University laboratories and small engineering firms need a multi-rotor aircraft on which to develop autopilot software and try out sensors. They fly it themselves, crash it now and then, and pay for the repairs. It comes as a kit that the buyer screws together, complete with autopilot, satellite receiver, compass and telemetry radio, but without a battery.

A broken arm, leg, motor or propeller must be changed at the bench with hand tools and no soldering. A short circuit in a user's sensor must not stop the flight processor. A person beside the craft must be able to hold the motors off. It flies outdoors in dry weather and strong sun, and lands on grass, gravel and concrete.

The buyers' batteries are four-cell 14.8 V packs with XT60 plugs, up to 150 × 50 × 35 mm and 0.5 kg. Their payload mounts clamp to two 10 mm round rails at 60 mm centres. Their sensors have 1.25 mm latching GH plugs.

The maker is a small plastics and model-aircraft firm. Its presses do not fill walls under 0.8 mm, and it has no labour for laying up carbon fibre.

| Target | Value |
|---|---|
| Volume | 4,000 kits a year |
| Selling price | about €450 |
| Load | 1.0 kg payload and 0.5 kg pack |
| Full thrust, fully loaded | at least 1.7 times the weight |
| Mass without pack | at most 1,050 g |
| Plan size, propellers turning | at most 650 × 650 mm |
| Height when stored | at most 280 mm |
| Free height under the pack | at least 75 mm |
| Moving the pack to balance the craft | 15 mm each way, without tools |
| Compass to any conductor feeding the motors | at least 100 mm |
| Standing on a slope, loaded | 20° |
| Landing, loaded | 1 m/s downward, no damage |

**Design reasoning**

**What the craft must lift and survive**

I allow 935 g for the craft. With 1.5 kg of payload and pack it weighs 2.435 kg, or 23.9 N, so each rotor hovers at 6 N. The thrust target asks for 10.2 N from each.

The hard case is landing at 1 m/s. If sleeves, legs and ground together give 4 mm, the mean deceleration is 1²/(2 × 0.004) = 125 m/s². With gravity, the ground then pushes with 2.435 × 135 = 328 N, and the load pulls on its mounts with 1.5 × 135 = 202 N. The 4 mm is an assumption that a drop test must settle.

**Four rotors inside 650 mm**

Six rotors would add half again to the cost of motors and controllers, and four can lift the load. I choose 254 mm propellers on a 480 mm diagonal. At 9,800 rpm, with an assumed thrust coefficient of 0.09, each gives 0.09 × 1.2 × 163² × 0.254⁴ = 12 N. Full thrust is then 2.0 times the weight.

At the same shaft power, 203 mm propellers would give about 10.3 N, a ratio of 1.73 with almost nothing in hand. Propellers of 305 mm would leave 30 mm between neighbouring discs and use all but 10 mm of the allowed plan size. With 254 mm, and the motors leaning 4° inward on their rising arms, the discs clear by 81 mm.

**Direct drive**

A 2216 outrunner of 880 rpm/V gives 60/(2π × 880) = 0.0109 N m/A, so its 17 A limit is worth 0.18 N m. Full thrust takes about all of that. Loaded hover takes half, 0.09 N m, against 0.12 N m continuous. No reducer is needed, and two ball bearings in the motor carry the propeller. Each motor has a 20 A controller under its arm.

The propellers screw onto M6 studs, right-hand for the anticlockwise rotors and left-hand for the clockwise ones, so drive torque tightens all four. Blades and hub are glass-filled polyamide, moulded over a turned aluminium nut. The trailing edge stays about 0.8 mm thick up to a short bevel, because the presses fill nothing thinner.

**Arms that are cheap to break**

Carbon tubes would make light arms, but each needs a clamp at the root and a mount for the motor. The selling price decides for one moulding in glass-filled polyamide that includes both. All four arms are alike, so one mould makes 16,000 a year.

Plastic alone is too limber for my liking. An 8 × 8 mm spine at 6 GPa has a stiffness of 2.0 N m². A 5 mm pultruded carbon rod moulded into it, at 120 GPa, adds 3.7 N m². Ribs of 1.5 mm brace the spine to the side walls. The windows between them save plastic and let the motor leads and cable ties through.

**Two plates, one of them live**

Each arm root is held between plates 20 mm apart. Full thrust makes a couple of 12 N × 177 mm, which is 106 N in the plane of each plate. Three M2.5 screws hold the root from above and two from below, all in brass inserts.

Both plates are 1.5 mm glass-epoxy from a board shop. Carbon plate would be stiffer, but it costs more and conducts. Glass-epoxy lets the lower plate carry the battery current in its own copper, which saves a separate distribution board. A small power board above it measures current and voltage, and makes 5.2 V for the autopilot.

**Standing on a slope**

The legs meet the plate 44 mm from the centre line. If they hung straight down, a centre of gravity as high as the top plate, 190 mm, would tip at atan(44/190) = 13°. I splay them by 18°, which puts the skids at 96 mm and the tipping angle at 27°.

One 16 × 14 mm carbon tube on each side meets a 10 mm skid in a two-part moulded tee. On landing, each leg takes 164 N. Its sideways part is 51 N, which acts 147 mm below the socket: 7.5 N m over 166 mm³, or 45 MPa. The skid sees more beside the tee: 82 N × 47 mm over 58 mm³ is about 66 MPa, still low for carbon tube, which breaks at several hundred. Foam sleeves take the first contact.

**A pack that slides**

The payload rails are 10 mm tubes at 60 mm centres, as the buyers' mounts require, and also carry the battery tray. Tray screws in slots would need a tool, so two unfilled polyamide brackets clip onto the rails instead. They spring enough to go on and off with the rails in place. Rubber pads in the clips brake the tray. It slides 20 mm each way before a bracket meets a rail grommet. Two releasable cable ties, looped loosely over the rails and under the tray, slide with it and catch it if a clip lets go.

**A compass away from the current**

On the top plate the compass would lie less than 30 mm above the supply copper. A 4 mm carbon rod lifts it to about 125 mm. That makes the craft 307 mm tall, so the mast hinges forward, and a screwed collar locks it upright. The hinge parts are turned aluminium; at 4,000 a year they need no casting tool. The receiver's case is ASA, for the sun. It also carries the safety button, which holds all four throttle signals off.

**Leads, and shorts in a user's sensor**

Three phase leads drop through the arm's last window to bullet sockets on the controller. Supply and signal leads run under the arm and between its heels, the first to the lower plate and the second to the power board. Signal and data leads reach the power board and the autopilot through GH plugs. Four resettable fuses, each for 0.5 A behind a limiting resistor, feed the autopilot's outside ports in groups, apart from the processors.

**Building and mending it**

The heavy leads are soldered before the kit is packed. The buyer fits leg sockets and rail hangers first, since the arms and top plate later close off some of their screws. Power board, arms, top plate, autopilot, radio, tray and mast follow, and the propellers go on last.

To change an arm, the owner lifts the top plate, cuts two ties, unplugs the phases, and removes the motor and the heel screws. The heels are open below, so the arm lifts off over the soldered leads. A leg comes out at its cross bolt and tee.

**Check against the brief**

| Target | Verdict |
|---|---|
| 4,000 a year | met by choice of process: moulded plastics, bought tubes, few turned parts; the arm mould gives 16,000 a year, or 64 in each of 250 working days |
| €450 | not shown: parts, tooling and packing must be priced before release; one arm mould, glass-epoxy plates and bought drives serve it |
| 1.0 kg and 0.5 kg | hover torque met, 0.09 against 0.12 N m; tray clips to be tested |
| Thrust 1.7 times weight | 2.0 calculated, 1.8 at 60 A; to be tested |
| 1,050 g | met on the 935 g allowed, with 115 g in hand for the missing fuse, tray lock and rail stops; to be weighed |
| 650 × 650 mm | met, 589 mm |
| 280 mm stored | met, 251 mm at the blade tips, mast folded |
| 75 mm under the pack | met, 89 mm, slightly less at the strap |
| Pack moves 15 mm | met, 20 mm |
| Compass 100 mm | met, about 125 mm |
| 20° slope | met, 27° |
| 1 m/s landing | to be tested on grass, gravel and concrete; first the lower plate's bending has to be worked out, as each leg puts 164 N × 52 mm = 8.5 N m into it |
| Repair without soldering | met for arm, leg, motor and propeller |
| Sensor short | to be tested on each port |
| Holding the motors off | safety button fitted; to be tested with the autopilot's software |
| Strong sun | ASA suits the receiver; UV-stabilised grades of the polyamides, PC-ABS and the receiver's polycarbonate button and light guides have still to be specified |

Some weak spots remain:
- The tray clips should hold about 220 N, an estimate, against 202 N on landing if the payload hangs from the tray too. So a tie just inside each bracket, opened by hand, carries that load if a clip lets go. Its strands lean at 62°, and each of the four takes 202/(4 × sin 62°) = 57 N, where the tie is rated for 220 N.
- Only friction stops the tray from sliding, perhaps 10 N at worst. On a 20° slope the load pulls with 1.5 × 9.81 × sin 20° = 5 N, but a jolt above 10/1.5 = 6.7 m/s² along the rails would shift it. The rails, too, are held only by their grommets' grip. A hand-set lock for the tray and end stops for the rails aren't in the model yet, and must be added.
- Four motors at full thrust would draw 68 A through a 60 A plug. The autopilot is therefore supplied set to hold the current to 60 A, which leaves 2.0 × (60/68)^(2/3) = 1.8 times the weight. A buyer's own software must do the same, or keep full thrust brief; how brief must be worked out from the plug's heating and printed in the manual.
- The battery line has no fuse, because a blown one would drop the craft. It must get one close behind the plug that carries full thrust indefinitely and blows only on a dead short, which would stop the motors anyway and could set the pack alight. That need is missed. A bolted 100 A strip fuse would carry the 68 A, but with its lugs it is some 60 mm long, which is all the lead there is between its tie and the plug. Its place, its holder and a new run for the leads, with the plug still in reach of the pack, have to be worked out, and its melting curve set against the current of a shorted pack. I release the model below only when it has this fuse, the tray's lock and the rails' end stops.
- A failed controller does need soldering.
- The radio's whip reaches only 45 mm from its hinge. One of 100 mm would cross a propeller disc in part of its swing; this one stays about 9 mm below the disc at every angle. So short a whip costs range at 433 MHz, and how much is to be tested.
- Several pieces are located only by their screws, and some screws and nuts sit close to walls.

design.py (build123d, millimetres) builds the pieces and their assembly, and ends with product, the parts list, where each made piece names the folder of its shop programs. Its other words: bodies: what moves as one, the first standing still; joins: how the copies of a body hold; joints: a tree, each at 0 in the pose drawn; after: joints that move first; holds_by: the pair that keeps a setting, or hand, or load; stops: copies that meet at the end of a range; cables: drawn only; order: each copy with the way it comes from, and how far; show: about six seconds of the product at work; comes_out: pulls right out; in_place: wound, tied or threaded where it sits; carries: the load of its use; yearly: how many are made in a year; spec: the ratings, loads, sizes and flows of such a product; drives: what moves each axis; tools: tool points with their payload; balances: it walks, flies, swims or balances. Part 1 of 3:

FILE: design.py
"""Development quadcopter. The nose is toward -y; rotors 1 and 2 turn anticlockwise, 3 and 4 clockwise."""

import functools
import math

from build123d import *


# ---------------------------------------------------------------- sizes
DRAFT, SHUT_OFF = 0.7, 4  # degrees: on moulded walls, and where the halves of a mould shut on each other
SIDES = (1, -1)
CORNERS = ((1, 1), (-1, 1), (-1, -1), (1, -1))
M25_HOLE, M3_HOLE = 2.7, 3.4
M25_INSERT, M3_INSERT, INSERT_L = 3.5, 4, 4  # seats of brass heat-set inserts
M25_NUT_AF, M25_NUT_H, M25_NUT_TOP = 5, 2, 2.75  # ISO 10511 M2.5
CASE_SCREW_D, CASE_SCREW_L, CASE_SCREW_HEAD = 1.7, 6, 3.2  # thread-forming
CASE_PILOT, CASE_CLEAR, CASE_WELL = 1.35, 2, 3.8
TAPE_T = 1
TAP_LEAD = 2.5  # pitches from a tap's tip to its first full thread
VOLTS, MOTOR_AMPS = 14.8, 17  # the four-cell pack; one motor at full thrust

# Centre box
PLATE_T, PLATE_GAP, LOWER_Z = 1.5, 20, 169
DECK_Z = LOWER_Z + PLATE_T
TOP_Z = DECK_Z + PLATE_GAP
ROOF_Z = TOP_Z + PLATE_T
ARM_ANGLES = (225, 45, 315, 135)  # rotors 1 to 4
ROOT_SCREWS = ((63.6, 15.1), (63.6, -15.1), (34.2, 0))  # along and across an arm
HEEL_SCREWS = ((62.6, 11.6), (62.6, -11.6))  # from below
ROOT_WINDOW = ((38.2, -4.6), (58.7, -14.6), (58.7, 14.6), (38.2, 4.6))
TOP_TIP, TOP_TIP_HALF, TOP_WAIST, TOP_NOSE = 68, 19, 48.5, 2.5
TOP_SLOT_AT, TOP_SLOT_L, TOP_SLOT_W = 24, 22, 2.2
TOP_SIDE_SLOT_X, TOP_SIDE_SLOT_L, TOP_SIDE_SLOT_W = 42, 23, 4.6
TOP_WINDOW, TOP_WINDOW_Y = (27, 11), -15.5
TOP_ARROW = ((0, -5), (6, 4), (0, 2), (-6, 4))
LOWER_EDGE = ((56.5, 41), (40, 57.5), (40, 68.5), (28.5, 68.5), (28.5, 98))  # one quarter
LOWER_WINDOW, LOWER_WINDOW_Y = (21, 13), 44
LOWER_SLOTS = ((0, 0, 28, 3), (9, 0, 19, 3), (-9, 0, 19, 3), (0, -75.5, 39, 3), (16.5, -73.5, 41, 3.4), (-16.5, -73.5, 41, 3.4))  # x, y, length, width
LOWER_SPARE_HOLES = ((22, 20), (29, 20))
TAIL_PADS, TAIL_EYE, TAIL_HOLE_D = {"+": (-8, 74), "-": (-8, 81.2)}, (10, 80), 4.5  # plated: two take an XT60 in kits without the power board
ESC_PADS = {"+": (52, -8.8), "-": (52, 8.8)}  # solder pads of each controller, along and across its arm
FEED_PADS = {"+": (-41, -13.5), "-": (-41, 13.5)}  # solder pads of the battery feed
PAYLOAD_PADS = {"+": (-37, -4.7), "-": (-37, 4.7)}

# Arm: x from the craft's centre, z = 0 under the top plate
WHEELBASE = 480
REACH = WHEELBASE / 2
RISE, KNEE = 4, 70  # the arm rises by this angle from here on
ARM_NOSE = ((30, 3), (35, 7.6), (59, 19))
ARM_EDGE = ((68, 19), (80, 16.8), (100, 14.4), (120, 13), (150, 12.1), (180, 12.1), (200, 12.7), (214, 14), (222, 15.8))  # x, half width
ARM_FLANK = ((68, -0.3), (80, 0.8), (100, 2.8), (120, 4), (150, 4.3), (180, 4.3), (200, 4.2), (214, 3.3), (226, 1.7))  # x, drop of the edge
ARM_SKIRT = ((71, 16.1), (80, 13.6), (110, 10.6))  # x, depth of the side walls
ARM_DEPTH, ARM_WALL, ARM_RIB, SPINE_W, SKIRT_END = 8, 2.4, 1.5, 8, 150
ROOT_T, HEEL_FROM, HEEL_TO, HEEL_GAP, HEEL_SPAN, HEEL_CREASE = 4.5, 59.2, 66.2, 16.4, 30.2, 10
TRUSS_POSTS = (67.5, 77.5, 90, 101.5, 113)  # cross ribs near the root
TRUSS_FIRST, TRUSS_PITCH, TRUSS_BAYS, TRUSS_APEX, TRUSS_BASE = 123.5, 19.2, 5, 1.6, 6.2
SPINE_END, RAMP_L = 213, 8
ROD_D, ROD_FROM, ROD_L = 5, 68, 143  # carbon rod in the spine
ROD_PINS, ROD_PIN_D = (102, 180), 1.6
PAD_D, PAD_DROP, PAD_DEPTH, PAD_RIM, PAD_LIP, PAD_FLOOR = 44, 2.5, 6.6, 3, 0.5, 3.5
PAD_BORE, PAD_SPOKE, PAD_WINDOW_R = 9, 7.4, (7.4, 16.6)
MOTOR_HOLES = ((8, 135), (8, 315), (9.5, 45), (9.5, 225))  # radius, angle: the 16 x 19 M3 motor pattern
SPARE_MOTOR_HOLES = ((12.5, 135), (12.5, 315))  # for the 19 x 25 pattern

# Motor 2216: z = 0 on its mounting face
MOTOR_D, BASE_H, BASE_THREAD = 28, 5.4, 5
STATOR_D, STATOR_H, STATOR_Z, SLOTS, POLES = 22, 16, 8, 12, 14
TUBE_D, SHAFT_D, BEARING_D, BEARING_W, BEARING_Z = 11, 4, 9, 4, (2, 20)
RING_Z, RING_TOP, RING_WALL, AIR_GAP = 6, 26, 1.2, 0.25
BELL_TOP, SEAT_Z, STUD_D, STUD_PITCH, STUD_L = 31, 32, 6, 1, 7
SHOULDER_D = 9  # of the shaft, flush in the bell's seat: the propeller's nut draws up against it
INLET_W, INLET_H, PHASE_D, PHASE_SLEEVE_R, PHASE_SLEEVE_H = 8, 4, 2.3, (11.5, 20), 3.2

# Propeller 10 x 4.5: z = 0 on the motor's seat
PROP_D, HUB_D, HUB_H, HUB_TOP_D = 254, 16, 7.5, 15
NUT_D, NUT_H, NUT_FLATS, NUT_DRILLED = 12, 12, 10, 11
NUT_TAPPED = STUD_L + TAP_LEAD * STUD_PITCH  # full thread for the whole stud, so that the nut seats on its face
NUT_GROOVE_D, NUT_GROOVE_Z, NUT_GROOVE_W = 10, 6.5, 2  # with the flats, it keys the hub
BLADE = (  # radius; leading edge y, drop; trailing edge y, drop; thickness
    (5, 5.2, 2.4, -6.2, 4.8, 3), (11, 6.8, 1.9, -9.8, 6.8, 2.9), (17, 8.4, 1.5, -13.2, 8.9, 2.8), (23, 9.7, 1.2, -16.3, 10.8, 2.7), (28, 10.4, 1.1, -17.9, 11.8, 2.6),
    (34, 10.7, 1.1, -17.8, 11.7, 2.4), (44, 10.3, 1.2, -16.5, 10.6, 2.2), (60, 9.3, 1.4, -14.3, 8.8, 2), (78, 8.2, 1.6, -11.8, 6.9, 1.8), (95, 7.2, 1.8, -9.4, 5.3, 1.6),
    (108, 6.4, 2, -7.6, 4.4, 1.4), (116, 5.8, 2.1, -6.5, 4, 1.3), (121, 5.1, 2.2, -5.8, 3.7, 1.2), (124.5, 3.8, 2.4, -5.3, 3.6, 1.2), (PROP_D / 2, 1.5, 2.7, -5, 3.5, 1.1))
BLADE_RADII = (5, 11, 17, 23, 28, 34, 39, 44, *range(52, 117, 8), 121, 124.5, PROP_D / 2)
BLADE_CAMBER = 0.04  # as a share of the chord
BLADE_LAND, BLADE_BEVEL, BLADE_TRAIL = 0.8, 0.7, 0.4  # the blade stays thick enough to fill up to a short bevel that ends in its trailing edge
AEROFOIL = ((0, 0), (0.02, 0.39), (0.1, 0.78), (0.3, 1), (0.65, 0.69))  # NACA four-digit: share of the chord, share of the thickness
PROP_ANGLES = (77, 82, 88, 102)

# Landing gear
SKID_D, SKID_BORE, SKID_L, SKID_X = 10, 8, 250, 96
SLEEVE_D, SLEEVE_L, SLEEVE_RINGS, GROOVE_W, GROOVE_DEPTH = 19, 94, 6, 2.2, 1.4
SKID_Z = SLEEVE_D / 2
CAP_D, CAP_END, CAP_L = 12.5, 2, 12.5
SOFT_BORE = SKID_D - 0.3  # sleeves and caps are stretched over the tube
LEG_D, LEG_BORE, LEG_L, SPLAY = 16, 14, 150, 18
LEG_REACH = (LOWER_Z - SKID_Z) / math.cos(math.radians(SPLAY))  # from the skid's axis to the plate
LEG_TOP_X = SKID_X - (LOWER_Z - SKID_Z) * math.tan(math.radians(SPLAY))
TEE_L, TEE_BARREL_D, TEE_D, TEE_H, TEE_SEAT, TEE_GAP = 40, 14, 20, 27, 13, 0.4  # the gap lets the screws draw both halves onto the tubes
TEE_LUG_X, TEE_LUG_Y, TEE_LUG_W, TEE_LUG_H = 12.4, 22.5, 8, 4.6
TEE_BOLT_Y, TEE_BOLT_H, TEE_NUT_SEAT, TEE_LUG_SEAT = 9.3, 9, 5.8, 2.4
TEE_BLEND = 3
TEE_WEB = 8.4  # joins the bolt's seat to the shell and to the skid's wall
SOCKET_D, SOCKET_L, SOCKET_BOLT, SOCKET_BOLT_SEAT, SOCKET_SPOT_D = 21, 21, 14, 10, 6.4
SOCKET_FLANGE_T, SOCKET_FLANGE_R, SOCKET_RIM, SOCKET_RIB_W, SOCKET_RIB_H = 4.5, 3.5, 4.2, 3.4, 1.1
SOCKET_SLIT = 2  # on the inner side; the bolt draws it together
SOCKET_CORED = LEG_D - 0.6  # then reamed to the tube's own size, so that it grips over its whole depth
SOCKET_SCREWS = ((52, 13.5), (52, -13.5), (35, 24), (35, -24))
SOCKET_SEAT = LEG_REACH - TEE_SEAT - LEG_L

# Payload rails and battery tray
RAIL_D, RAIL_BORE, RAIL_L, RAIL_X, RAIL_Y, RAIL_DROP = 10, 8, 248, 30, -6, 13
RAIL_Z = LOWER_Z - RAIL_DROP
HANGER_Y, HANGER_W, HANGER_T, HANGER_BAR, HANGER_BAR_H, HANGER_SCREW = 64, 20, 3.6, 6.4, 6, 6.8
GROMMET_SEAT, GROMMET_D, GROMMET_L, GROMMET_BORE = 14, 16, 7.6, RAIL_D - 0.2  # 40 Shore A: a hand slides the rail through
TRAY_L, TRAY_W, TRAY_DROP, TRAY_WAIST = 100, 40, 28, 2
TRAY_Z = RAIL_Z - TRAY_DROP - PLATE_T
BRACKET_Y, BRACKET_W, BRACKET_FOOT, BRACKET_BASE, BRACKET_SCREW = 35.5, 9, 14.5, 4.5, 6
CLIP_WALL, CLIP_BORE, CLIP_MOUTH = 2.5, RAIL_D + 0.2, RAIL_D - 1  # each jaw springs 0.5 over the rail
CLIP_REACH, CLIP_LEAD = 3.4, 20  # the jaws end this far past the rail's axis, and flare by this angle
CLIP_TURN = 30  # the mouth faces this far below level, so that the upper jaw hooks over the rail
CLIP_PAD, CLIP_PAD_SQUEEZE, CLIP_PAD_ANGLE = (4, 8, 3), 0.75, 165  # rubber in the back of each clip brakes the tray
TRAY_TRAVEL = HANGER_Y - GROMMET_L / 2 - BRACKET_Y - BRACKET_W / 2
STRAP_W, STRAP_T, STRAP_X, STRAP_SLOT, STRAP_R, STRAP_DROP = 20, 1.2, 12, 3, 21, 20
TRAY_TIE_W, TRAY_TIE_T, TRAY_TIE_SLACK, TRAY_TIE_LEAN = 7.6, 1.2, 0.3, 62  # its strands rise at this angle from the tray's edges to the rails
TRAY_TIE_Y = BRACKET_Y - BRACKET_W / 2 - TRAY_TIE_W / 2 - 0.5
GRIP_STRIP, GRIP_STRIP_Y = (30, 10, 2), 44  # under the tray: they hold the pack and keep it off the screw heads

# Folding mast: z = 0 on the lower plate
MAST_Y, MAST_D, MAST_L = -77, 4, 97
FOOT_T, FOOT_BOLT_R, FOOT_EAR_D = 2.5, 16.2, 7
COLLAR_D, COLLAR_TOP_D, COLLAR_GRIP, COLLAR_TOP, COLLAR_BORE, COLLAR_THREAD, COLLAR_LIFT = 14, 10, 15, 28.3, 10, 22.3, 18
FORK_D, FORK_TOP, FORK_SLOT, PIVOT_Z = COLLAR_BORE - 0.1, 17.5, 3.6, 14.5
PIVOT_D, PIVOT_L, PIVOT_SEAT, PIVOT_BORE = 2, 8, 1.98, 2.05
HEEL_R, TONGUE_W, KNUCKLE_Z, KNUCKLE_SHOULDER, KNUCKLE_TOP = 5, 3.5, 20, 21.2, 29
FORK_FLOOR = PIVOT_Z - HEEL_R
NECK_D, NECK_PITCH, NECK_THREAD, RELIEF_D = 8, 1, 23.2, 6.6  # M8 x 1
MAST_SEAT, MAST_BORE = 21, 4.1
PLATFORM_D, PLATFORM_T, PLATFORM_CONE, PLATFORM_SOCKET = 28, 2, (6.4, 10, 7), 6
PLATFORM_H = PLATFORM_CONE[2] + PLATFORM_T
SET_SCREW_D, SET_SCREW_L, SET_SCREW_Z, SET_SCREW_ANGLE = 2.5, 3, 4.2, -60  # it holds the puck's heading on the rod
PLATFORM_Z = MAST_SEAT + MAST_L - PLATFORM_SOCKET

# Receiver puck: z = 0 on its underside
PUCK_D, PUCK_H, PUCK_SEAM, PUCK_WALL = 50, 14.5, 5.5, 1.4
PUCK_RIM_R, PUCK_CHINE_R, PUCK_CONE = 6, 2.5, 20  # the round edge above and below the seam, and the slope of the underside
PUCK_BOARD_D, PUCK_BOARD_FLAT, PUCK_BOARD_T, PUCK_BOARD_Z = 45, 21, 1, 5.6  # the flat makes room for the cable's boot
PUCK_SCREW_R, PUCK_SCREW_ANGLES, PUCK_SCREW_Z = 19, (30, 150, 270), 4.2
PUCK_SLITS, PUCK_SLIT_FROM, PUCK_SLIT_Z = (-27, 207), 20, 6.5
GUIDE_T, GUIDE_PLAY, GUIDE_FOOT = 1.3, 0.05, (22.8, 8)  # a light guide fills each slit; its foot stands over a light on the board
PUCK_CABLE_D, PUCK_CABLE_Z = 4.2, 6
BOOT_D, BOOT_NECK_D, BOOT_NECK_L, BOOT_RIBS, BOOT_PITCH = 7, 5.2, 3, 3, 2.2  # the cable's strain relief
PUCK_BUTTON_Y, BUTTON_D, BUTTON_H, BUTTON_DOME, BUTTON_FLANGE, BUTTON_FLANGE_Z = 15.4, 3.6, 3.7, 0.3, 0.7, 0.4  # flush with the lid
PATCH_W, PATCH_H, SWITCH_W, SWITCH_H = 25, 4, 4.2, 2.5
SWITCH_BODY_H, PLUNGER_D, PLUNGER_L, SWITCH_TRAVEL = 1.8, 2, 1.5, 0.2
SOUND_D, SOUND_R, SOUND_ANGLES = 1.8, 17.6, range(-60, -19, 10)  # under the buzzer

# Autopilot: z = 0 on its underside
PILOT_L, PILOT_W, PILOT_H, PILOT_Y, PILOT_CORNER = 84, 44, 12, 1.5, 3
PILOT_WALL, PILOT_SKIN, PILOT_SEAM, PILOT_LAP, PILOT_FILLET, PILOT_EDGE = 2, 1.3, 6.8, 1.2, 0.7, 0.8
PILOT_BOARD, PILOT_BOARD_T = (39.4, 79.4), 1.2
PILOT_SCREWS, PILOT_SCREW_Z = ((16, -20.5), (-16, -20.5), (16, 27.5), (-16, 27.5)), 4.6
PILOT_BOSS, PILOT_SPIGOT = 4.6, 3.4  # each of the cover's bosses has a spigot that locates the board
PILOT_DECK_H, PILOT_RAMP = 14, (-8.5, -15)  # ahead of the sockets the top rises to a deck, between these y
PILOT_BAY = (7.5, -21)  # both corners of the nose stay low from here on
USB_Y, USB_W, USB_TONGUE, CARD_W, CARD_TONGUE, TONGUE_L = -12, 8.6, 10, 14.6, 16.4, 1.2  # tongues of the board bring both sockets out to the case's face
SCOOP_R, SCOOP_DEPTH = 12, 1  # under the card, for the nail that pushes it to spring out
PILOT_LIGHT_AT, PILOT_LIGHT_SLOT = (-14, -29), (3.8, 1.4)  # over the status and power lights
FOAM_PAD, FOAM_PAD_T, FOAM_PAD_AT = 14, 4, (12, 31)
GH_PITCH, GH_ENDS, GH_DEPTH, GH_H, PLUG_H, PLUG_GRIP = 1.25, 4.5, 4.25, 4.05, 3.25, 0.04  # JST GH, top entry
SOCKET_ROWS, SOCKET_COLUMN = (-4, 3.8, 11.6, 19.4), 14.4
PILOT_SOCKETS = {  # name: ways, x, y
    "POWER1": (6, 13.5, -35.8), "POWER2": (6, 13.5, -28),
    **{name: (6, 0, y) for name, y in zip(("TELEM1", "TELEM2", "UART4", "SPI"), SOCKET_ROWS)},
    **{name: (4, SOCKET_COLUMN, y) for name, y in zip(("CAN1", "CAN2", "I2C", "ADC"), SOCKET_ROWS)},
    **{name: (4, -SOCKET_COLUMN, y) for name, y in zip(("RC", "PPM", "SBUS", "CAPTURE"), SOCKET_ROWS)},
    "GPS": (10, 0, 27.4), "MAIN": (10, 10, 35.4), "AUX": (10, -10, 35.4)}

# Power board, between the plates: parts on its upper side only, on spacers over two holes and two slots of the lower plate
POWER_BOARD, POWER_BOARD_T, POWER_Y, SPACER_D, SPACER_H = (52, 44), 1.6, LOWER_SPARE_HOLES[0][1], 5, 3
POWER_SCREWS = [(side * x, y) for x, y in ((LOWER_SPARE_HOLES[0][0], 0), (LOWER_SLOTS[1][0], -18)) for side in SIDES]
POWER_SOCKETS = {"POWER1": (6, 19, -18), "POWER2": (6, -19, -18), "MAIN": (10, 9.5, -4), **{f"ESC{k}": (2, 1 + 7 * n, -11) for n, k in enumerate((4, 1, 3, 2))}}
FEED_D, FEED_PITCH, FEED_TIE_AT, FEED_TIE_SLOT = 4, 9, (-7, 17), (1.6, 3.2)  # the battery leads are tied to the board
BATTERY_PADS = {pole: (FEED_TIE_AT[0] + side * FEED_PITCH / 2, 10) for pole, side in zip("-+", SIDES)}
OUTPUT_PADS = {"+": (BATTERY_PADS["+"][0], -8), "-": (-21.5, 12.5)}

# Speed controllers, radio and battery plug
ESC_L, ESC_W, ESC_H, ESC_X, ESC_SLEEVE = 28, 13, 5.4, 172, 0.4
BULLET_D, BULLET_L, BULLET_PITCH = 3.8, 10, 4.2
TIE_W, TIE_T = 2.5, 1
ESC_TIE_X, LEAD_TIE_X = TRUSS_FIRST + 3 * TRUSS_PITCH, 104.4
RADIO, RADIO_Y, TAPE_PAD = (47, 27, 11), 80, (44, 24)  # square across the tail, behind the hangers' screws
SMA_Y, SMA_L, WHIP_X, WHIP_D, WHIP_L = 6, 4, 54.5, 8.4, 45  # the whip swings clear under the propellers
XT60, XT60_PITCH, XT60_CAP_L, XT60_Y, XT60_DROOP = (15.6, 16, 8), 7.2, 8, 98, 30  # on its leads, past the tail, where a hand can take it


# ---------------------------------------------------------------- helpers
def tan(degrees):
    return math.tan(math.radians(degrees))


def polar(radius, degrees):
    return radius * math.cos(math.radians(degrees)), radius * math.sin(math.radians(degrees))


def between(rows, x):
    """The values of a table of rows (x, ...) at x."""
    a, b = next(((a, b) for a, b in zip(rows, rows[1:]) if x <= b[0]), rows[-2:])
    return [u + (v - u) * (x - a[0]) / (b[0] - a[0]) for u, v in zip(a[1:], b[1:])]


def mirrored(points):
    """The same points on the other side of the x axis, in reverse order."""
    return [(x, -y) for x, y in reversed(points)]


def outline(points, radius=0):
    """A polygon with rounded corners."""
    area = sum(a[0] * b[1] - b[0] * a[1] for a, b in zip(points, [*points[1:], points[0]]))
    with BuildSketch() as shape:
        Polygon(*(points if area > 0 else points[::-1]), align=None)
        if radius:
            fillet(shape.vertices(), radius)
    return shape.sketch


def rectangle(width, length, radius, at=(0, 0)):
    with BuildSketch() as shape:
        with Locations(at):
            RectangleRounded(width, length, radius)
    return shape.sketch


def turned(points, axis=Axis.Z):
    """A solid of revolution from (radius, height) points."""
    with BuildPart() as solid:
        with BuildSketch(Plane.XZ if axis == Axis.Z else Plane.XY):
            add(outline([p[::-1] for p in points] if axis == Axis.X else points))
        revolve(axis=axis)
    return solid.part


def pin(diameter, start, end, at=(0, 0), angle=DRAFT):
    """A round core or boss along z, of that diameter at start, narrowing toward end."""
    far = diameter / 2 - abs(end - start) * tan(angle)
    return turned([(0, start), (diameter / 2, start), (far, end), (0, end)]).moved(Pos(*at))


def drafted(sketch, start, end, angle=DRAFT):
    """A sketch drawn along z from start to end, narrowing as it goes."""
    way = (0, 0, math.copysign(1, end - start))
    with BuildPart() as solid:
        with BuildSketch(Plane.XY.offset(start)):
            add(sketch)
        extrude(amount=abs(end - start), dir=way)
        if angle:
            draft([f for f in solid.faces() if abs(f.normal_at().Z) < 0.5], Plane((0, 0, start), z_dir=way), angle)
    return solid.part


def nut_pocket():
    with BuildSketch() as pocket:
        RegularPolygon((M25_NUT_AF + 0.2) / 2, 6, major_radius=False, rotation=30)
    return pocket.sketch


def round_tube(diameter, bore, length, z=0):
    with BuildPart() as tube:
        with BuildSketch(Plane.XY.offset(z)):
            Circle(diameter / 2)
            if bore:
                Circle(bore / 2, mode=Mode.SUBTRACT)
        extrude(amount=length)
    return tube.part


def slab(width, length, height, radius=1):
    with BuildPart() as block:
        with BuildSketch():
            RectangleRounded(width, length, radius)
        extrude(amount=height)
    return block.part


# ---------------------------------------------------------------- plates
def round_arms(points):
    """Points given along and across one arm, at all four."""
    return [tuple((Rot(0, 0, angle) * Pos(*p)).position)[:2] for angle in ARM_ANGLES for p in points]


def quarters(*points):
    return [(sx * x, sy * y) for x, y in points for sx, sy in CORNERS]


SOCKET_HOLES = [(side * x, side * y) for side in SIDES for x, y in SOCKET_SCREWS]
HANGER_HOLES = quarters((RAIL_X - HANGER_SCREW, HANGER_Y), (RAIL_X + HANGER_SCREW, HANGER_Y))
TRAY_HOLES = quarters((BRACKET_SCREW, BRACKET_Y))
FOOT_HOLES = [polar(FOOT_BOLT_R, angle) for angle in range(0, 360, 90)]


def make_top_plate():
    with BuildPart() as plate:
        with BuildSketch() as face:
            with BuildLine():
                for angle in ARM_ANGLES:
                    turn = lambda x, y, more=0: (Rot(0, 0, angle + more) * Pos(x, y)).position
                    Polyline(*(turn(*p) for p in ((TOP_TIP, -TOP_TIP_HALF), (TOP_TIP, -4), (TOP_TIP + TOP_NOSE, -2.5), (TOP_TIP + TOP_NOSE, 2.5), (TOP_TIP, 4), (TOP_TIP, TOP_TIP_HALF), (TOP_TIP - 6, TOP_TIP_HALF))))
                    ThreePointArc(turn(TOP_TIP - 6, TOP_TIP_HALF), turn(TOP_WAIST, 0, 45), turn(TOP_TIP - 6, -TOP_TIP_HALF, 90))
                    Line(turn(TOP_TIP - 6, -TOP_TIP_HALF), turn(TOP_TIP, -TOP_TIP_HALF))
            make_face()
            fillet([v for v in face.vertices() if math.hypot(v.X, v.Y) > TOP_TIP], 1.2)
            with PolarLocations(0, 4, 45):
                add(outline(ROOT_WINDOW, 2), mode=Mode.SUBTRACT)
            with Locations(*round_arms(ROOT_SCREWS)):
                Circle(M25_HOLE / 2, mode=Mode.SUBTRACT)
            with PolarLocations(TOP_SLOT_AT, 3, 0, 270):
                SlotOverall(TOP_SLOT_L, TOP_SLOT_W, mode=Mode.SUBTRACT)
            with Locations((0, TOP_WINDOW_Y)):
                RectangleRounded(*TOP_WINDOW, 2.5, mode=Mode.SUBTRACT)
            with Locations((0, -TOP_SLOT_AT - TOP_SLOT_L / 4 - 0.5)):
                SlotOverall(TOP_SLOT_L / 2 - 1, TOP_SLOT_W, rotation=90, mode=Mode.SUBTRACT)
            for side in SIDES:
                ends = [(side * (TOP_SIDE_SLOT_X + 1), end * TOP_SIDE_SLOT_L / 2) for end in SIDES]
                SlotArc(Edge.make_three_point_arc(ends[0], (side * TOP_SIDE_SLOT_X, 0), ends[1]), TOP_SIDE_SLOT_W, mode=Mode.SUBTRACT)
            add(outline(TOP_ARROW, 0.6), mode=Mode.SUBTRACT)
        extrude(amount=PLATE_T)
    return plate.part


def make_lower_plate():
    half = [*mirrored(LOWER_EDGE), *LOWER_EDGE]
    with BuildPart() as plate:
        with BuildSketch():
            add(outline([*half, *((-x, -y) for x, y in half)], 2.5))
            with Locations(*((0, side * LOWER_WINDOW_Y) for side in SIDES)):
                RectangleRounded(*LOWER_WINDOW, 4, mode=Mode.SUBTRACT)
            for x, y, length, width in LOWER_SLOTS:
                with Locations((x, y)):
                    SlotOverall(length, width, rotation=90, mode=Mode.SUBTRACT)
            with Locations(*round_arms(HEEL_SCREWS), *HANGER_HOLES, *quarters((RAIL_X, HANGER_Y), *LOWER_SPARE_HOLES)):
                Circle(M25_HOLE / 2, mode=Mode.SUBTRACT)
            with Locations(*SOCKET_HOLES):
                Circle(M3_HOLE / 2, mode=Mode.SUBTRACT)
            with Locations(*TAIL_PADS.values(), TAIL_EYE):
                Circle(TAIL_HOLE_D / 2, mode=Mode.SUBTRACT)
        extrude(amount=PLATE_T)
    return plate.part


def make_battery_tray():
    x, y = TRAY_W / 2, TRAY_L / 2
    quarter = [(x - TRAY_WAIST, y / 2 - 4), (x, y / 2), (x, y)]
    half = [*mirrored(quarter), *quarter]
    with BuildPart() as tray:
        with BuildSketch():
            add(outline([*half, *((-u, -v) for u, v in half)], 5))
            with Locations(*((side * STRAP_X, 0) for side in SIDES)):
                SlotOverall(STRAP_W + 5, STRAP_SLOT, rotation=90, mode=Mode.SUBTRACT)
            with Locations(*TRAY_HOLES):
                Circle(M25_HOLE / 2, mode=Mode.SUBTRACT)
        extrude(amount=PLATE_T)
    return tray.part


# ---------------------------------------------------------------- arm
def spine(x):
    """Height of the arm's back at x."""
    return max(x - KNEE, 0) * tan(RISE)


def on_arm(x, y=0, z=0):
    """A place that leans with the arm, z above its back."""
    return Pos(x, y, spine(x) + z) * Rot(0, -RISE, 0)


PAD = on_arm(REACH, 0, -PAD_DROP)
ROD = on_arm(ROD_FROM, 0, (ROD_FROM - KNEE) * tan(RISE) - ARM_DEPTH / 2) * Rot(0, 90, 0)
ARM_END, ARM_LOW, ARM_HIGH = REACH + PAD_D / 2 + 20, -PLATE_GAP - 2, 16


def arm_plan(z):
    """The arm's outline at height z; it leans in by the draft."""
    inset = (z - spine(REACH) + ARM_DEPTH) * tan(DRAFT)
    radius = PAD_D / 2 - inset
    nose = [(x + inset * (x < HEEL_FROM - 5), y - inset) for x, y in ARM_NOSE]
    blend = polar(radius, 120)
    edge = [*((x, y - inset) for x, y in ARM_EDGE), (REACH + blend[0], blend[1])]
    with BuildSketch(Plane.XY.offset(z)) as plan:
        with BuildLine():
            Polyline(*mirrored([*nose, edge[0]]), *nose, edge[0])
            for side in SIDES:
                Spline(*((x, side * y) for x, y in edge), tangents=((1, -0.2 * side), polar(1, 30 * side)))
            ThreePointArc(edge[-1], (REACH + radius, 0), mirrored(edge)[0])
        make_face()
    return plan.sketch


def truss_windows():
    """The openings on one side of the spine."""
    inner = lambda x: (x, SPINE_W / 2 - ARM_RIB / 2)
    outer = lambda x: (x, between(ARM_EDGE, x)[0] - ARM_WALL + ARM_RIB / 2)
    cells = []
    for k, (a, b) in enumerate(zip(TRUSS_POSTS, TRUSS_POSTS[1:])):
        a, b = (b, a) if k % 2 else (a, b)
        cells += [[inner(a), outer(b), outer(a)], [inner(a), inner(b), outer(b)]]
    peaks = [TRUSS_FIRST + k * TRUSS_PITCH for k in range(TRUSS_BAYS)]
    cells.append([inner(TRUSS_POSTS[-1]), inner(peaks[0] - TRUSS_BASE), outer(peaks[0] - TRUSS_APEX), outer(TRUSS_POSTS[-1])])
    for x in peaks:
        cells.append([inner(x - TRUSS_BASE), inner(x + TRUSS_BASE), outer(x + TRUSS_APEX), outer(x - TRUSS_APEX)])
        cells.append([inner(x + TRUSS_BASE), inner(x + TRUSS_PITCH - TRUSS_BASE), outer(x + TRUSS_PITCH - TRUSS_APEX), outer(x + TRUSS_APEX)])
    with BuildSketch() as windows:
        for cell in cells:
            with BuildSketch(mode=Mode.PRIVATE) as window:
                add(outline(cell))
                offset(amount=-ARM_RIB / 2, kind=Kind.INTERSECTION)
                fillet(window.vertices(), 0.6)
            add(window.sketch)
    return windows.sketch


def pad_openings():
    with BuildSketch() as openings:
        Circle(PAD_WINDOW_R[1])
        Circle(PAD_WINDOW_R[0], mode=Mode.SUBTRACT)
        for angle in (45, -45):
            Rectangle(PAD_D, PAD_SPOKE, rotation=angle, mode=Mode.SUBTRACT)
        fillet(openings.vertices(), 0.8)
        Circle(PAD_BORE / 2)
    return openings.sketch


@functools.cache
def arm_upper():
    """The arm as its upper side shapes it: outline, back, flanks and every opening."""
    pad_z = PAD.position.Z
    ramp_end = SPINE_END + RAMP_L
    with BuildPart() as body:
        loft([arm_plan(ARM_LOW), arm_plan(ARM_HIGH)], ruled=True)
        with BuildSketch(Plane.XZ):  # level under the plate, then the back, and a ramp down to the pad
            add(outline([(0, 0), (KNEE, 0), (SPINE_END, spine(SPINE_END)), (ramp_end, spine(ramp_end) - PAD_DROP + PAD_LIP),
                         (ARM_END, spine(ARM_END) - PAD_DROP + PAD_LIP), (ARM_END, 2 * ARM_HIGH), (0, 2 * ARM_HIGH)]))
        extrude(amount=PAD_D, both=True, mode=Mode.SUBTRACT)
        for side in SIDES:  # the flanks fall from the spine to the side walls
            sections = []
            for x, drop in ARM_FLANK:
                wall = between(ARM_EDGE, x)[0] - ARM_WALL * 0.7
                points = [(SPINE_W / 2 - 0.7, 0.5), (wall, -drop), (wall + 10, -drop - 0.5 * max(drop - 1.7, 0)), (wall + 10, 3), (SPINE_W / 2 - 0.7, 3)]
                sections.append(Face(Wire.make_polygon([(x, side * y, spine(x) + z) for y, z in points])))
            loft(sections, mode=Mode.SUBTRACT)
        with Locations(PAD):  # the motor's seat inside a low rim, whose outer edge is chamfered
            add(pin(PAD_D - 2 * PAD_RIM + 4, 2, 0, angle=45), mode=Mode.SUBTRACT)
        with BuildSketch(Plane(PAD * Rot(0, 0, -115) * Rot(90, 0, 0))):
            add(outline([(PAD_D / 2 - 1.6, PAD_LIP + 0.5), (PAD_D / 2 + 1, PAD_LIP - 2.1), (PAD_D / 2 + 1, PAD_LIP + 0.5)]))
        revolve(axis=Axis(PAD), revolution_arc=230, mode=Mode.SUBTRACT)
        openings = [drafted(outline(ROOT_WINDOW, 2), 0.5, ARM_LOW - 1)]
        for window in truss_windows().faces():
            top = spine(window.center().X) + 1
            core = drafted(window, top, top - ARM_DEPTH - 7).split(Plane(on_arm(KNEE, 0, -ARM_DEPTH - 0.3)))
            openings += [core, core.mirror(Plane.XZ)]
        mid = (PAD * Pos(0, 0, -PAD_FLOOR / 2)).position.X
        openings += [drafted(face, pad_z + 2.5, pad_z - 10).moved(Pos(mid, 0)) for face in pad_openings().faces()]
        for radius, angle in MOTOR_HOLES + SPARE_MOTOR_HOLES:
            x, y = polar(radius, angle)
            openings.append(pin(M3_HOLE, pad_z + 2.5, pad_z - 10, (mid + x, y), 0))
        openings += [pin(ROD_PIN_D, spine(x) + 1, spine(x) - ARM_DEPTH / 2, (x, 0), 0) for x in ROD_PINS]
        openings += [pin(M25_INSERT, 1, -INSERT_L - 1.5, at, 0) for at in ROOT_SCREWS]
        openings += [pin(2.6, -INSERT_L, -HEEL_CREASE - 2.5, at) for at in ROOT_SCREWS[:2]]  # these core out the heels
        add(openings, mode=Mode.SUBTRACT)
    return body.part


@functools.cache
def arm_under():
    """All that lies below the arm: the arch of the feet, the channel between the side walls, and the pockets."""
    under = lambda x, depth=ARM_DEPTH: (x, spine(x) - depth)
    low = ARM_LOW - 30
    with BuildPart() as room:
        with BuildSketch(Plane.XZ):
            with BuildLine():
                Polyline(under(SKIRT_END), under(SPINE_END), under(SPINE_END + 1.5 * RAMP_L, PAD_DEPTH), under(ARM_END, PAD_DEPTH), (ARM_END, low), (0, low), (0, -ROOT_T), (HEEL_FROM - 9, -ROOT_T))
                TangentArc((HEEL_FROM - 9, -ROOT_T), (HEEL_FROM - 0.6, -ROOT_T - 7.8), tangent=(1, 0))
                Polyline((HEEL_FROM - 0.6, -ROOT_T - 7.8), (HEEL_FROM, -PLATE_GAP), (HEEL_TO, -PLATE_GAP))
                ThreePointArc((HEEL_TO, -PLATE_GAP), *(under(*p) for p in ARM_SKIRT[:2]))
                ThreePointArc(*(under(*p) for p in ARM_SKIRT[1:]), under(SKIRT_END))
            make_face()
        extrude(amount=PAD_D + 10, both=True)
        with BuildPart(mode=Mode.PRIVATE) as channel:
            walls = [(x, between(ARM_EDGE, x)[0] - ARM_WALL + 0.5) for x in (80, 90, 100, 120, SKIRT_END - 5)]
            walls = [(HEEL_FROM - 14, HEEL_GAP / 2), (HEEL_TO - 0.6, HEEL_GAP / 2), (HEEL_TO + 0.6, 13.4), (HEEL_TO + 2.2, 14.8), *walls]
            add(drafted(outline([*mirrored(walls), *walls]), ARM_LOW, 2))
            with BuildSketch(Plane.XZ):
                add(outline([(0, -ROOT_T), (HEEL_TO - 0.3, -ROOT_T), (HEEL_TO - 0.1, -ARM_DEPTH), under(KNEE), under(SKIRT_END), (SKIRT_END, 10), (0, 10)]))
            extrude(amount=PAD_D, both=True, mode=Mode.SUBTRACT)
        add(channel.part)
        add(drafted(outline(ROOT_WINDOW, 2), -ROOT_T, ARM_LOW, -DRAFT))  # the window's lower part is drawn downward, so the mould shuts flat across it
        with Locations(PAD):  # the pad is hollow below, and so is its neck
            add(pin(PAD_D - 2 * PAD_RIM + 1.5, -PAD_FLOOR - 3, -PAD_FLOOR, angle=10))
            neck = [(SPINE_END - REACH + 0.5, 3), (SPINE_END - REACH + 6.5, 11), (-12, 13.5)]
            add(drafted(outline([*mirrored(neck), *neck], 1), -PAD_FLOOR - 3, -PAD_FLOOR + 0.2, 10))
        add(drafted(rectangle(5, 8, 1, (SPINE_END + 2.5, 0)), spine(SPINE_END) - ARM_DEPTH - 1, spine(SPINE_END) - 4, 3))
        add([pin(ROD_PIN_D, spine(x) - ARM_DEPTH - 1, spine(x) - ARM_DEPTH / 2 - 0.5, (x, 0), 0) for x in ROD_PINS])
        add([pin(M25_INSERT, -PLATE_GAP - 1, INSERT_L + 1.5 - PLATE_GAP, at, 0) for at in HEEL_SCREWS])
        add([pin(M25_HOLE + 0.3, INSERT_L - PLATE_GAP, -ARM_DEPTH + 1, at) for at in HEEL_SCREWS])
        for side in SIDES:  # below a crease the heels lean in, to stand on the lower plate
            with BuildSketch(Plane.YZ.offset(HEEL_FROM - 20)):
                add(outline([(side * y, z) for y, z in ((HEEL_SPAN / 2 - 0.4, -PLATE_GAP - 1), (TOP_TIP_HALF + 1, 2 - HEEL_CREASE), (PAD_D + 5, 2 - HEEL_CREASE), (PAD_D + 5, -PLATE_GAP - 1))]))
            extrude(amount=60)
    return room.part


def make_arm_rod():
    return round_tube(ROD_D, 0, ROD_L)


def make_arm():
    with BuildPart() as arm:
        add(arm_upper())
        add(arm_under(), mode=Mode.SUBTRACT)
        add(make_arm_rod().moved(ROD), mode=Mode.SUBTRACT)
    return arm.part


# ---------------------------------------------------------------- propeller
def blade_section(radius, hand):
    """Points of the back and of the face, from leading to trailing edge. hand: 1 anticlockwise, -1 clockwise."""
    lead_y, lead_drop, trail_y, trail_drop, thick = between(BLADE, radius)
    camber = BLADE_CAMBER * (lead_y - trail_y) * min(radius / 30, 1)
    body = [(t, thick * full + BLADE_LAND * t * (1 - full)) for t, full in AEROFOIL]
    back, face = [], []
    for t, height in (*body, (1 - BLADE_BEVEL / (lead_y - trail_y), BLADE_LAND), (1, BLADE_TRAIL)):
        y = hand * (lead_y + (trail_y - lead_y) * t)
        z = NUT_H - lead_drop - (trail_drop - lead_drop) * t + camber * 4 * t * (1 - t)
        back.append(Vector(radius, y, z + height / 2))
        face.append(Vector(radius, y, z - height / 2))
    return back, face


def aerofoil(back, face):
    """One curve from the lower bevel round the nose to the upper one, closed by both bevels and the trailing edge."""
    run = [math.sqrt((p.Y - back[0].Y) / (back[-2].Y - back[0].Y)) for p in back[:-1]]
    skin = Edge.make_spline([*face[-2:0:-1], *back[:-1]], parameters=[*(1 - u for u in run[:0:-1]), *(1 + u for u in run)])
    return Face(Wire([skin, *Wire.make_polygon([back[-2], back[-1], face[-1], face[-2]], close=False).edges()]))


def nut_blank():
    r, groove = NUT_D / 2, NUT_GROOVE_Z + NUT_GROOVE_W
    with BuildPart() as nut:
        add(turned([(0, 0), (r - 0.4, 0), (r, 0.4), (r, NUT_GROOVE_Z), (NUT_GROOVE_D / 2, NUT_GROOVE_Z), (NUT_GROOVE_D / 2, groove), (r, groove), (r, NUT_H), (0, NUT_H)]))
        with Locations(*((0, side * (NUT_FLATS + NUT_D) / 2, 0) for side in SIDES)):
            Box(NUT_D, NUT_D, 2 * NUT_H, mode=Mode.SUBTRACT)
    return nut.part


def make_propeller_nut():
    """Blind M6 nut: right-hand in the anticlockwise propellers, left-hand in the clockwise ones."""
    r, core = STUD_D / 2, (STUD_D - STUD_PITCH) / 2
    with BuildPart() as nut:
        add(nut_blank())
        add(turned([(0, 0), (r, 0), (r, NUT_TAPPED), (core, NUT_TAPPED), (core, NUT_DRILLED), (0, NUT_DRILLED)]), mode=Mode.SUBTRACT)
    return nut.part


def propeller(hand):
    sections = [aerofoil(*blade_section(radius, hand)) for radius in BLADE_RADII]
    r, low, mid = HUB_D / 2, NUT_H - HUB_H, NUT_H - HUB_H / 2
    with BuildPart() as prop:
        blade = loft(sections)
        add(blade.rotate(Axis.Z, 180))
        add(turned([(0, low), (r - 1.2, low), (r - 0.1, low + 1), (r, mid), (r - 0.1, NUT_H - 0.5), (HUB_TOP_D / 2, NUT_H), (0, NUT_H)]))
        add(nut_blank(), mode=Mode.SUBTRACT)
    return prop.part


def make_propeller_ccw():
    return propeller(1)


def make_propeller_cw():
    return propeller(-1)


# ---------------------------------------------------------------- motor, bought as a unit
def make_motor_base():
    r, top = MOTOR_D / 2 - 0.2, BEARING_Z[1] + BEARING_W
    with BuildPart() as base:
        add(turned([(BEARING_D / 2, 0), (r - 1.2, 0), (r, 1.6), (r, BASE_H), (TUBE_D / 2 + 0.7, BASE_H), (TUBE_D / 2 + 0.7, STATOR_Z), (TUBE_D / 2, STATOR_Z), (TUBE_D / 2, top),
                    (BEARING_D / 2, top), (BEARING_D / 2, BEARING_Z[1]), (BEARING_D / 2 - 0.6, BEARING_Z[1]),
                    (BEARING_D / 2 - 0.6, BEARING_Z[0] + BEARING_W), (BEARING_D / 2, BEARING_Z[0] + BEARING_W)]))
        with BuildSketch():  # air inlets between the four screws
            with PolarLocations(r - 1, 4):
                RectangleRounded(9, INLET_W, 2)
        extrude(amount=INLET_H, mode=Mode.SUBTRACT)
        with BuildSketch():
            with PolarLocations(r - 3.9, 4):
                RectangleRounded(3, 6, 1.2)
        extrude(amount=BASE_H, mode=Mode.SUBTRACT)
        with BuildSketch():
            with Locations(*(polar(*hole) for hole in MOTOR_HOLES)):
                Circle(3 / 2)
        extrude(amount=BASE_THREAD, mode=Mode.SUBTRACT)
    return base.part


def make_phase_sleeve():
    """Shrunk round the three leads where they leave the base."""
    inner, outer = PHASE_SLEEVE_R
    with BuildPart() as sleeve:
        with BuildSketch(Plane.YZ.offset(-outer)):
            with Locations((0, INLET_H - PHASE_SLEEVE_H / 2)):
                SlotOverall(INLET_W, PHASE_SLEEVE_H)
                SlotOverall(INLET_W - 0.8, PHASE_SLEEVE_H - 0.8, mode=Mode.SUBTRACT)
        extrude(amount=outer - inner)
    return sleeve.part


def make_stator_core():
    with BuildPart() as core:
        with BuildSketch(Plane.XY.offset(STATOR_Z)):
            Circle(STATOR_D / 2)
            Circle(STATOR_D / 2 - 0.7, mode=Mode.SUBTRACT)
            with PolarLocations(STATOR_D / 2, SLOTS, 180 / SLOTS):
                Rectangle(3, 1.3, mode=Mode.SUBTRACT)
            with PolarLocations(STATOR_D / 2 - 2.9, SLOTS):
                Rectangle(5, 1.5)
            Circle(TUBE_D / 2 + 1)
            Circle(TUBE_D / 2, mode=Mode.SUBTRACT)
        extrude(amount=STATOR_H)
    return core.part

def make_stator_winding():
    """Twelve coils, linked by the crossovers under them."""
    inner, outer = TUBE_D / 2 + 1.2, STATOR_D / 2 - 1.1
    with BuildPart() as coil:
        for r, width, over in ((inner, 3.2, 1.3), (outer, 4.8, 2)):
            with BuildSketch(Plane.YZ.offset(r).shift_origin((r, 0, STATOR_Z + STATOR_H / 2))):
                RectangleRounded(width, STATOR_H + 2 * over, 1.4)
        loft()
        with Locations((inner, 0, STATOR_Z + STATOR_H / 2)):
            Box(STATOR_D, 1.6, STATOR_H + 0.1, mode=Mode.SUBTRACT)
    with BuildPart() as winding:
        with PolarLocations(0, SLOTS):
            add(coil.part)
        add(round_tube(2 * inner + 3.6, 2 * inner + 1.6, 1, BASE_H + 0.4))
    return winding.part


def make_motor_bearing_outer():
    return round_tube(BEARING_D, 5.8, BEARING_W)


def make_motor_bearing_inner():
    return round_tube(5.6, SHAFT_D, BEARING_W)


def make_motor_shaft():
    r, top = SHAFT_D / 2, SEAT_Z + STUD_L
    return turned([(0, 0.4), (r, 0.4), (r, BEARING_Z[0] - 0.6), (1.6, BEARING_Z[0] - 0.6), (1.6, BEARING_Z[0]), (r, BEARING_Z[0]), (r, BELL_TOP),
                   (SHOULDER_D / 2, BELL_TOP), (SHOULDER_D / 2, SEAT_Z), (STUD_D / 2, SEAT_Z), (STUD_D / 2, top - 0.6), (STUD_D / 2 - 0.6, top), (0, top)])


def make_motor_clip():
    with BuildPart() as clip:
        add(round_tube(5.6, 3.2, 0.6, BEARING_Z[0] - 0.6))
        with Locations((2.5, 0, BEARING_Z[0])):
            Box(5, 2.6, 2, mode=Mode.SUBTRACT)
    return clip.part


def make_flux_ring():
    return round_tube(MOTOR_D, MOTOR_D - 2 * RING_WALL, RING_TOP - RING_Z, RING_Z)


def make_magnet_ring():
    outer, inner = MOTOR_D - 2 * RING_WALL, STATOR_D + 2 * AIR_GAP
    with BuildPart() as magnets:
        add(round_tube(outer, inner, STATOR_H, STATOR_Z))
        with BuildSketch(Plane.XY.offset(STATOR_Z + 0.6)):
            with PolarLocations(STATOR_D / 2, POLES):
                Rectangle(6, 0.9)
        extrude(amount=STATOR_H, mode=Mode.SUBTRACT)
    return magnets.part


def make_motor_bell():
    r, spigot, low = MOTOR_D / 2, MOTOR_D / 2 - RING_WALL, BEARING_Z[1] + BEARING_W
    with BuildPart() as bell:
        add(turned([(SHAFT_D / 2, low), (2.8, low), (2.8, low + 1), (4.5, RING_TOP + 1.2), (spigot - 1, RING_TOP + 1.2), (spigot - 1, RING_TOP - 1.2), (spigot, RING_TOP - 1.2),
                    (spigot, RING_TOP), (r - 0.3, RING_TOP), (r, RING_TOP + 0.3), (r, BELL_TOP - 1.6), (r - 1.6, BELL_TOP), (NUT_D / 2, BELL_TOP), (NUT_D / 2, SEAT_Z),
                    (SHOULDER_D / 2, SEAT_Z), (SHOULDER_D / 2, BELL_TOP), (SHAFT_D / 2, BELL_TOP)]))
        with BuildSketch(Plane.XY.offset(RING_TOP + 2.2)):  # three wide scoops, and a small window in each crown between them
            with PolarLocations(r - 1.2, 3, 60):
                RectangleRounded(13, 13.5, 5)
            with PolarLocations(r - 1.5, 3):
                RectangleRounded(10, 6.4, 2.8)
        extrude(amount=5, mode=Mode.SUBTRACT)
        with BuildSketch(Plane.XY.offset(RING_TOP + 1)):
            with PolarLocations(9.2, 3, 60):
                RectangleRounded(4.6, 8.4, 2.2)
            with PolarLocations(9.8, 3):
                RectangleRounded(3.8, 5.2, 1.8)
        extrude(amount=5, mode=Mode.SUBTRACT)
    return bell.part


# ---------------------------------------------------------------- landing gear
def make_skid():
    return round_tube(SKID_D, SKID_BORE, SKID_L)


def make_leg():
    with BuildPart() as leg:
        add(round_tube(LEG_D, LEG_BORE, LEG_L))
        with Locations((0, 0, LEG_L + SOCKET_SEAT - SOCKET_BOLT)):
            Cylinder(M25_HOLE / 2, 2 * LEG_D, rotation=(90, 0, 0), mode=Mode.SUBTRACT)
    return leg.part


def make_skid_sleeve():
    r, pitch = SLEEVE_D / 2, SLEEVE_L / SLEEVE_RINGS
    points = [(SOFT_BORE / 2, 0), (r - 1.4, 0), (r, 1.4)]
    for z in (k * pitch for k in range(1, SLEEVE_RINGS)):
        points += [(r, z - GROOVE_W / 2 - 0.4), (r - GROOVE_DEPTH, z - GROOVE_W / 2 + 0.2), (r - GROOVE_DEPTH, z + GROOVE_W / 2 - 0.2), (r, z + GROOVE_W / 2 + 0.4)]
    with BuildPart() as sleeve:
        add(turned([*points, (r, SLEEVE_L - 1.4), (r - 1.4, SLEEVE_L), (SOFT_BORE / 2, SLEEVE_L)]))
        fillet([e for e in sleeve.edges().filter_by(GeomType.CIRCLE) if e.radius > r - 0.1], 1)
    return sleeve.part


def make_skid_cap():
    r, bore = CAP_D / 2, SOFT_BORE / 2
    with BuildPart() as cap:
        add(turned([(0, 0), (r - 0.15, 0), (r, CAP_L), (bore + 0.4, CAP_L), (bore, CAP_L - 0.6), (bore, CAP_END), (0, CAP_END)]))
        fillet(cap.faces().sort_by(Axis.Z)[0].edges(), 0.8)
    return cap.part


TEE_SCREWS = [(side * TEE_LUG_X, TEE_LUG_Y) for side in SIDES]
LUG_NUTS = [Pos(*at, TEE_LUG_SEAT) for at in TEE_SCREWS]
TEE_NUT = Pos(0, TEE_BOLT_Y, TEE_NUT_SEAT) * Rot(0, 0, 30)  # a flat toward each tube


def tee_room():
    """The seats of both tubes, and a pocket on each side of the web between them."""
    r = LEG_D / 2
    with BuildPart() as room:
        add(turned([(0, SKID_D / 2 + 1.6), (r - 2.2, SKID_D / 2 + 1.9), (r - 1.4, TEE_SEAT - 0.06), (r, TEE_SEAT), (r, 2 * TEE_H), (0, 2 * TEE_H)], Axis.Y))
        add(drafted(rectangle(TEE_WEB, TEE_SEAT, 0.6, (0, TEE_SEAT / 2)), r, -r, 1), mode=Mode.SUBTRACT)
        Cylinder(SKID_D / 2, 2 * TEE_L, rotation=(0, 90, 0))
    return room.part


def tee_half():
    """x along the skid, y up the leg; the face at z = TEE_GAP / 2 meets the other half. End faces are slightly conical, for draft."""
    r, low = TEE_D / 2, TEE_GAP / 2
    with BuildPart() as half:
        add(turned([(0, -TEE_L / 2 + 0.4), (TEE_BARREL_D / 2, -TEE_L / 2), (TEE_BARREL_D / 2, TEE_L / 2), (0, TEE_L / 2 - 0.4)], Axis.X))
        add(turned([(0, -0.5), (TEE_BARREL_D / 2 - 0.3, -0.5), (r, SKID_D / 2), (r, TEE_H), (0, TEE_H - 0.6)], Axis.Y))
        with BuildSketch(Plane.YZ):  # the upright thins down to the barrel
            add(outline([(-1, TEE_BARREL_D / 2 + 0.05), (TEE_SEAT + 1, r + 0.2), (-1, r + 0.2)]))
        extrude(amount=TEE_L, both=True, mode=Mode.SUBTRACT)
        split(bisect_by=Plane.XY.offset(low))
        fillet(half.edges().filter_by(GeomType.BSPLINE), TEE_BLEND)
        add([drafted(rectangle(TEE_LUG_W, TEE_LUG_W, 2.6, at), low, TEE_LUG_H, 1.5) for at in TEE_SCREWS])
        add(pin(8, low, TEE_BOLT_H, (0, TEE_BOLT_Y), 1.5))
        add(tee_room(), mode=Mode.SUBTRACT)
        add([pin(M25_HOLE, -1, r + 1, at, 0) for at in (*TEE_SCREWS, (0, TEE_BOLT_Y))], mode=Mode.SUBTRACT)
    return half.part


def make_tee_inner():
    """The half that the screw heads bear on."""
    with BuildPart() as half:
        add(tee_half())
        add(pin(5.2, TEE_D, TEE_BOLT_H, (0, TEE_BOLT_Y)), mode=Mode.SUBTRACT)
    return half.part


def make_tee_outer():
    """The half with the nuts' pockets."""
    with BuildPart() as half:
        add(tee_half())
        with Locations(*LUG_NUTS, TEE_NUT):
            add(drafted(nut_pocket(), 0, 5, -1), mode=Mode.SUBTRACT)
    return half.part


SOCKET_FACE = Rot(0, SPLAY, 0) * Pos(-LEG_TOP_X, 0, 0)  # the lower plate's underside, seen from the socket


def socket_bolt_hole(side):
    """Half of the cross bolt's hole, with the spot face of its head or nut."""
    with BuildPart() as hole:
        add(pin(M25_HOLE, LEG_D / 2 - 1, SOCKET_BOLT_SEAT, angle=0))
        add(pin(SOCKET_SPOT_D, SOCKET_BOLT_SEAT, SOCKET_D / 2 + 1, angle=-10))
    return hole.part.moved(Pos(0, 0, -SOCKET_BOLT) * Rot(-90 * side, 0, 0))


def leg_socket_moulding():
    """z along the leg, zero where its axis meets the plate; +x is outward."""
    (x0, y0), (x1, y1) = SOCKET_SCREWS[0], SOCKET_SCREWS[2]
    edge = [(x0 + SOCKET_RIM, y0 + 2.2), (x1 - SOCKET_RIM, y1 + 7.8)]
    r = LEG_D / 2
    with BuildPart() as socket:
        add(pin(SOCKET_D + 0.6, 8, -SOCKET_L))
        add(drafted(rectangle(2 * SOCKET_RIB_H + 1, SOCKET_RIB_W, 0.8, (SOCKET_D / 2 - 0.5, 0)), 0, 2 - SOCKET_L))
        with BuildSketch(Plane(SOCKET_FACE)):
            add(outline([*mirrored(edge), *edge], SOCKET_FLANGE_R))
        extrude(amount=-SOCKET_FLANGE_T)
        split(bisect_by=Plane(SOCKET_FACE), keep=Keep.BOTTOM)
        add(turned([(0, -SOCKET_L), (r + 0.5, -SOCKET_L), (r - 0.1, 0.6 - SOCKET_L), (SOCKET_CORED / 2, -SOCKET_SEAT), (r - 1.6, -SOCKET_SEAT), (r - 1.4, 9), (0, 9)]), mode=Mode.SUBTRACT)
        add(drafted(rectangle(6, SOCKET_SLIT, 0.4, (-r - 1.5, 0)), -SOCKET_L - 1, -SOCKET_SEAT), mode=Mode.SUBTRACT)
        add([socket_bolt_hole(side) for side in SIDES], mode=Mode.SUBTRACT)
    return socket.part


def make_leg_socket():
    r = LEG_D / 2
    with BuildPart() as socket:
        add(leg_socket_moulding())
        with Locations(*(SOCKET_FACE * Pos(*at) for at in SOCKET_SCREWS)):
            Hole(M3_INSERT / 2, SOCKET_FLANGE_T + 0.5)
        add(turned([(0, -SOCKET_L), (r, -SOCKET_L), (r, -SOCKET_SEAT), (0, r * tan(30) - SOCKET_SEAT)]), mode=Mode.SUBTRACT)  # the tube's end centres in the drill's point
    return socket.part


# ---------------------------------------------------------------- rails and tray
def both_ways(sketch, width):
    """A sketch drawn to both sides of z = 0, with draft."""
    with BuildPart() as solid:
        add([drafted(sketch, 0, side * width / 2) for side in SIDES])
    return solid.part


def make_rail():
    return round_tube(RAIL_D, RAIL_BORE, RAIL_L)


def hanger_holes():
    """Two insert seats, and a core between them."""
    holes = [pin(M25_INSERT, RAIL_DROP + 1, RAIL_DROP - INSERT_L - 1.1, (side * HANGER_SCREW, 0), 0) for side in SIDES]
    return [hole.moved(Rot(-90, 0, 0)) for hole in (*holes, pin(3.4, RAIL_DROP + 1, RAIL_DROP - 3.4))]


def make_rail_hanger():
    """z along the rail, y up."""
    r = HANGER_W / 2
    with BuildSketch() as ring:
        Circle(r)
        Rectangle(HANGER_W, RAIL_DROP + 1, align=(Align.CENTER, Align.MIN))
    with BuildSketch() as bar:
        with Locations((0, RAIL_DROP - HANGER_BAR_H)):
            Rectangle(HANGER_W, 2 * HANGER_BAR_H, align=(Align.CENTER, Align.MIN))
        Circle(GROMMET_D / 2 + 0.4, mode=Mode.SUBTRACT)
    with BuildPart() as hanger:
        add([both_ways(ring.sketch, HANGER_T), both_ways(bar.sketch, HANGER_BAR)])
        split(bisect_by=Plane.XZ.offset(-RAIL_DROP), keep=Keep.TOP)
        Cylinder(GROMMET_SEAT / 2, HANGER_BAR, mode=Mode.SUBTRACT)
        add(hanger_holes(), mode=Mode.SUBTRACT)
    return hanger.part


def make_grommet():
    r, half, groove = GROMMET_D / 2, GROMMET_L / 2, HANGER_T / 2
    with BuildPart() as grommet:
        add(turned([(GROMMET_BORE / 2, 0.6 - half), (RAIL_D / 2 + 0.1, -half), (r, -half), (r, -groove), (GROMMET_SEAT / 2, -groove), (GROMMET_SEAT / 2, groove), (r, groove), (r, half),
                    (RAIL_D / 2 + 0.1, half), (GROMMET_BORE / 2, half - 0.6)]))
        fillet([e for e in grommet.edges().filter_by(GeomType.CIRCLE) if e.radius > r - 0.1 and abs(e.center().Z) > groove + 0.1], 1.2)
    return grommet.part


def bracket_holes():
    return [pin(M25_INSERT, -TRAY_DROP - 1, -TRAY_DROP + BRACKET_BASE + 1, (side * BRACKET_SCREW, 0), 0).moved(Rot(-90, 0, 0)) for side in SIDES]


CLIP_PADS = [Pos(side * RAIL_X, 0) * Rot(0, 0, side * (CLIP_PAD_ANGLE - 90)) * Pos(0, RAIL_D / 2 + CLIP_PAD[2] - CLIP_PAD_SQUEEZE) * Rot(90, 0, 0) for side in SIDES]
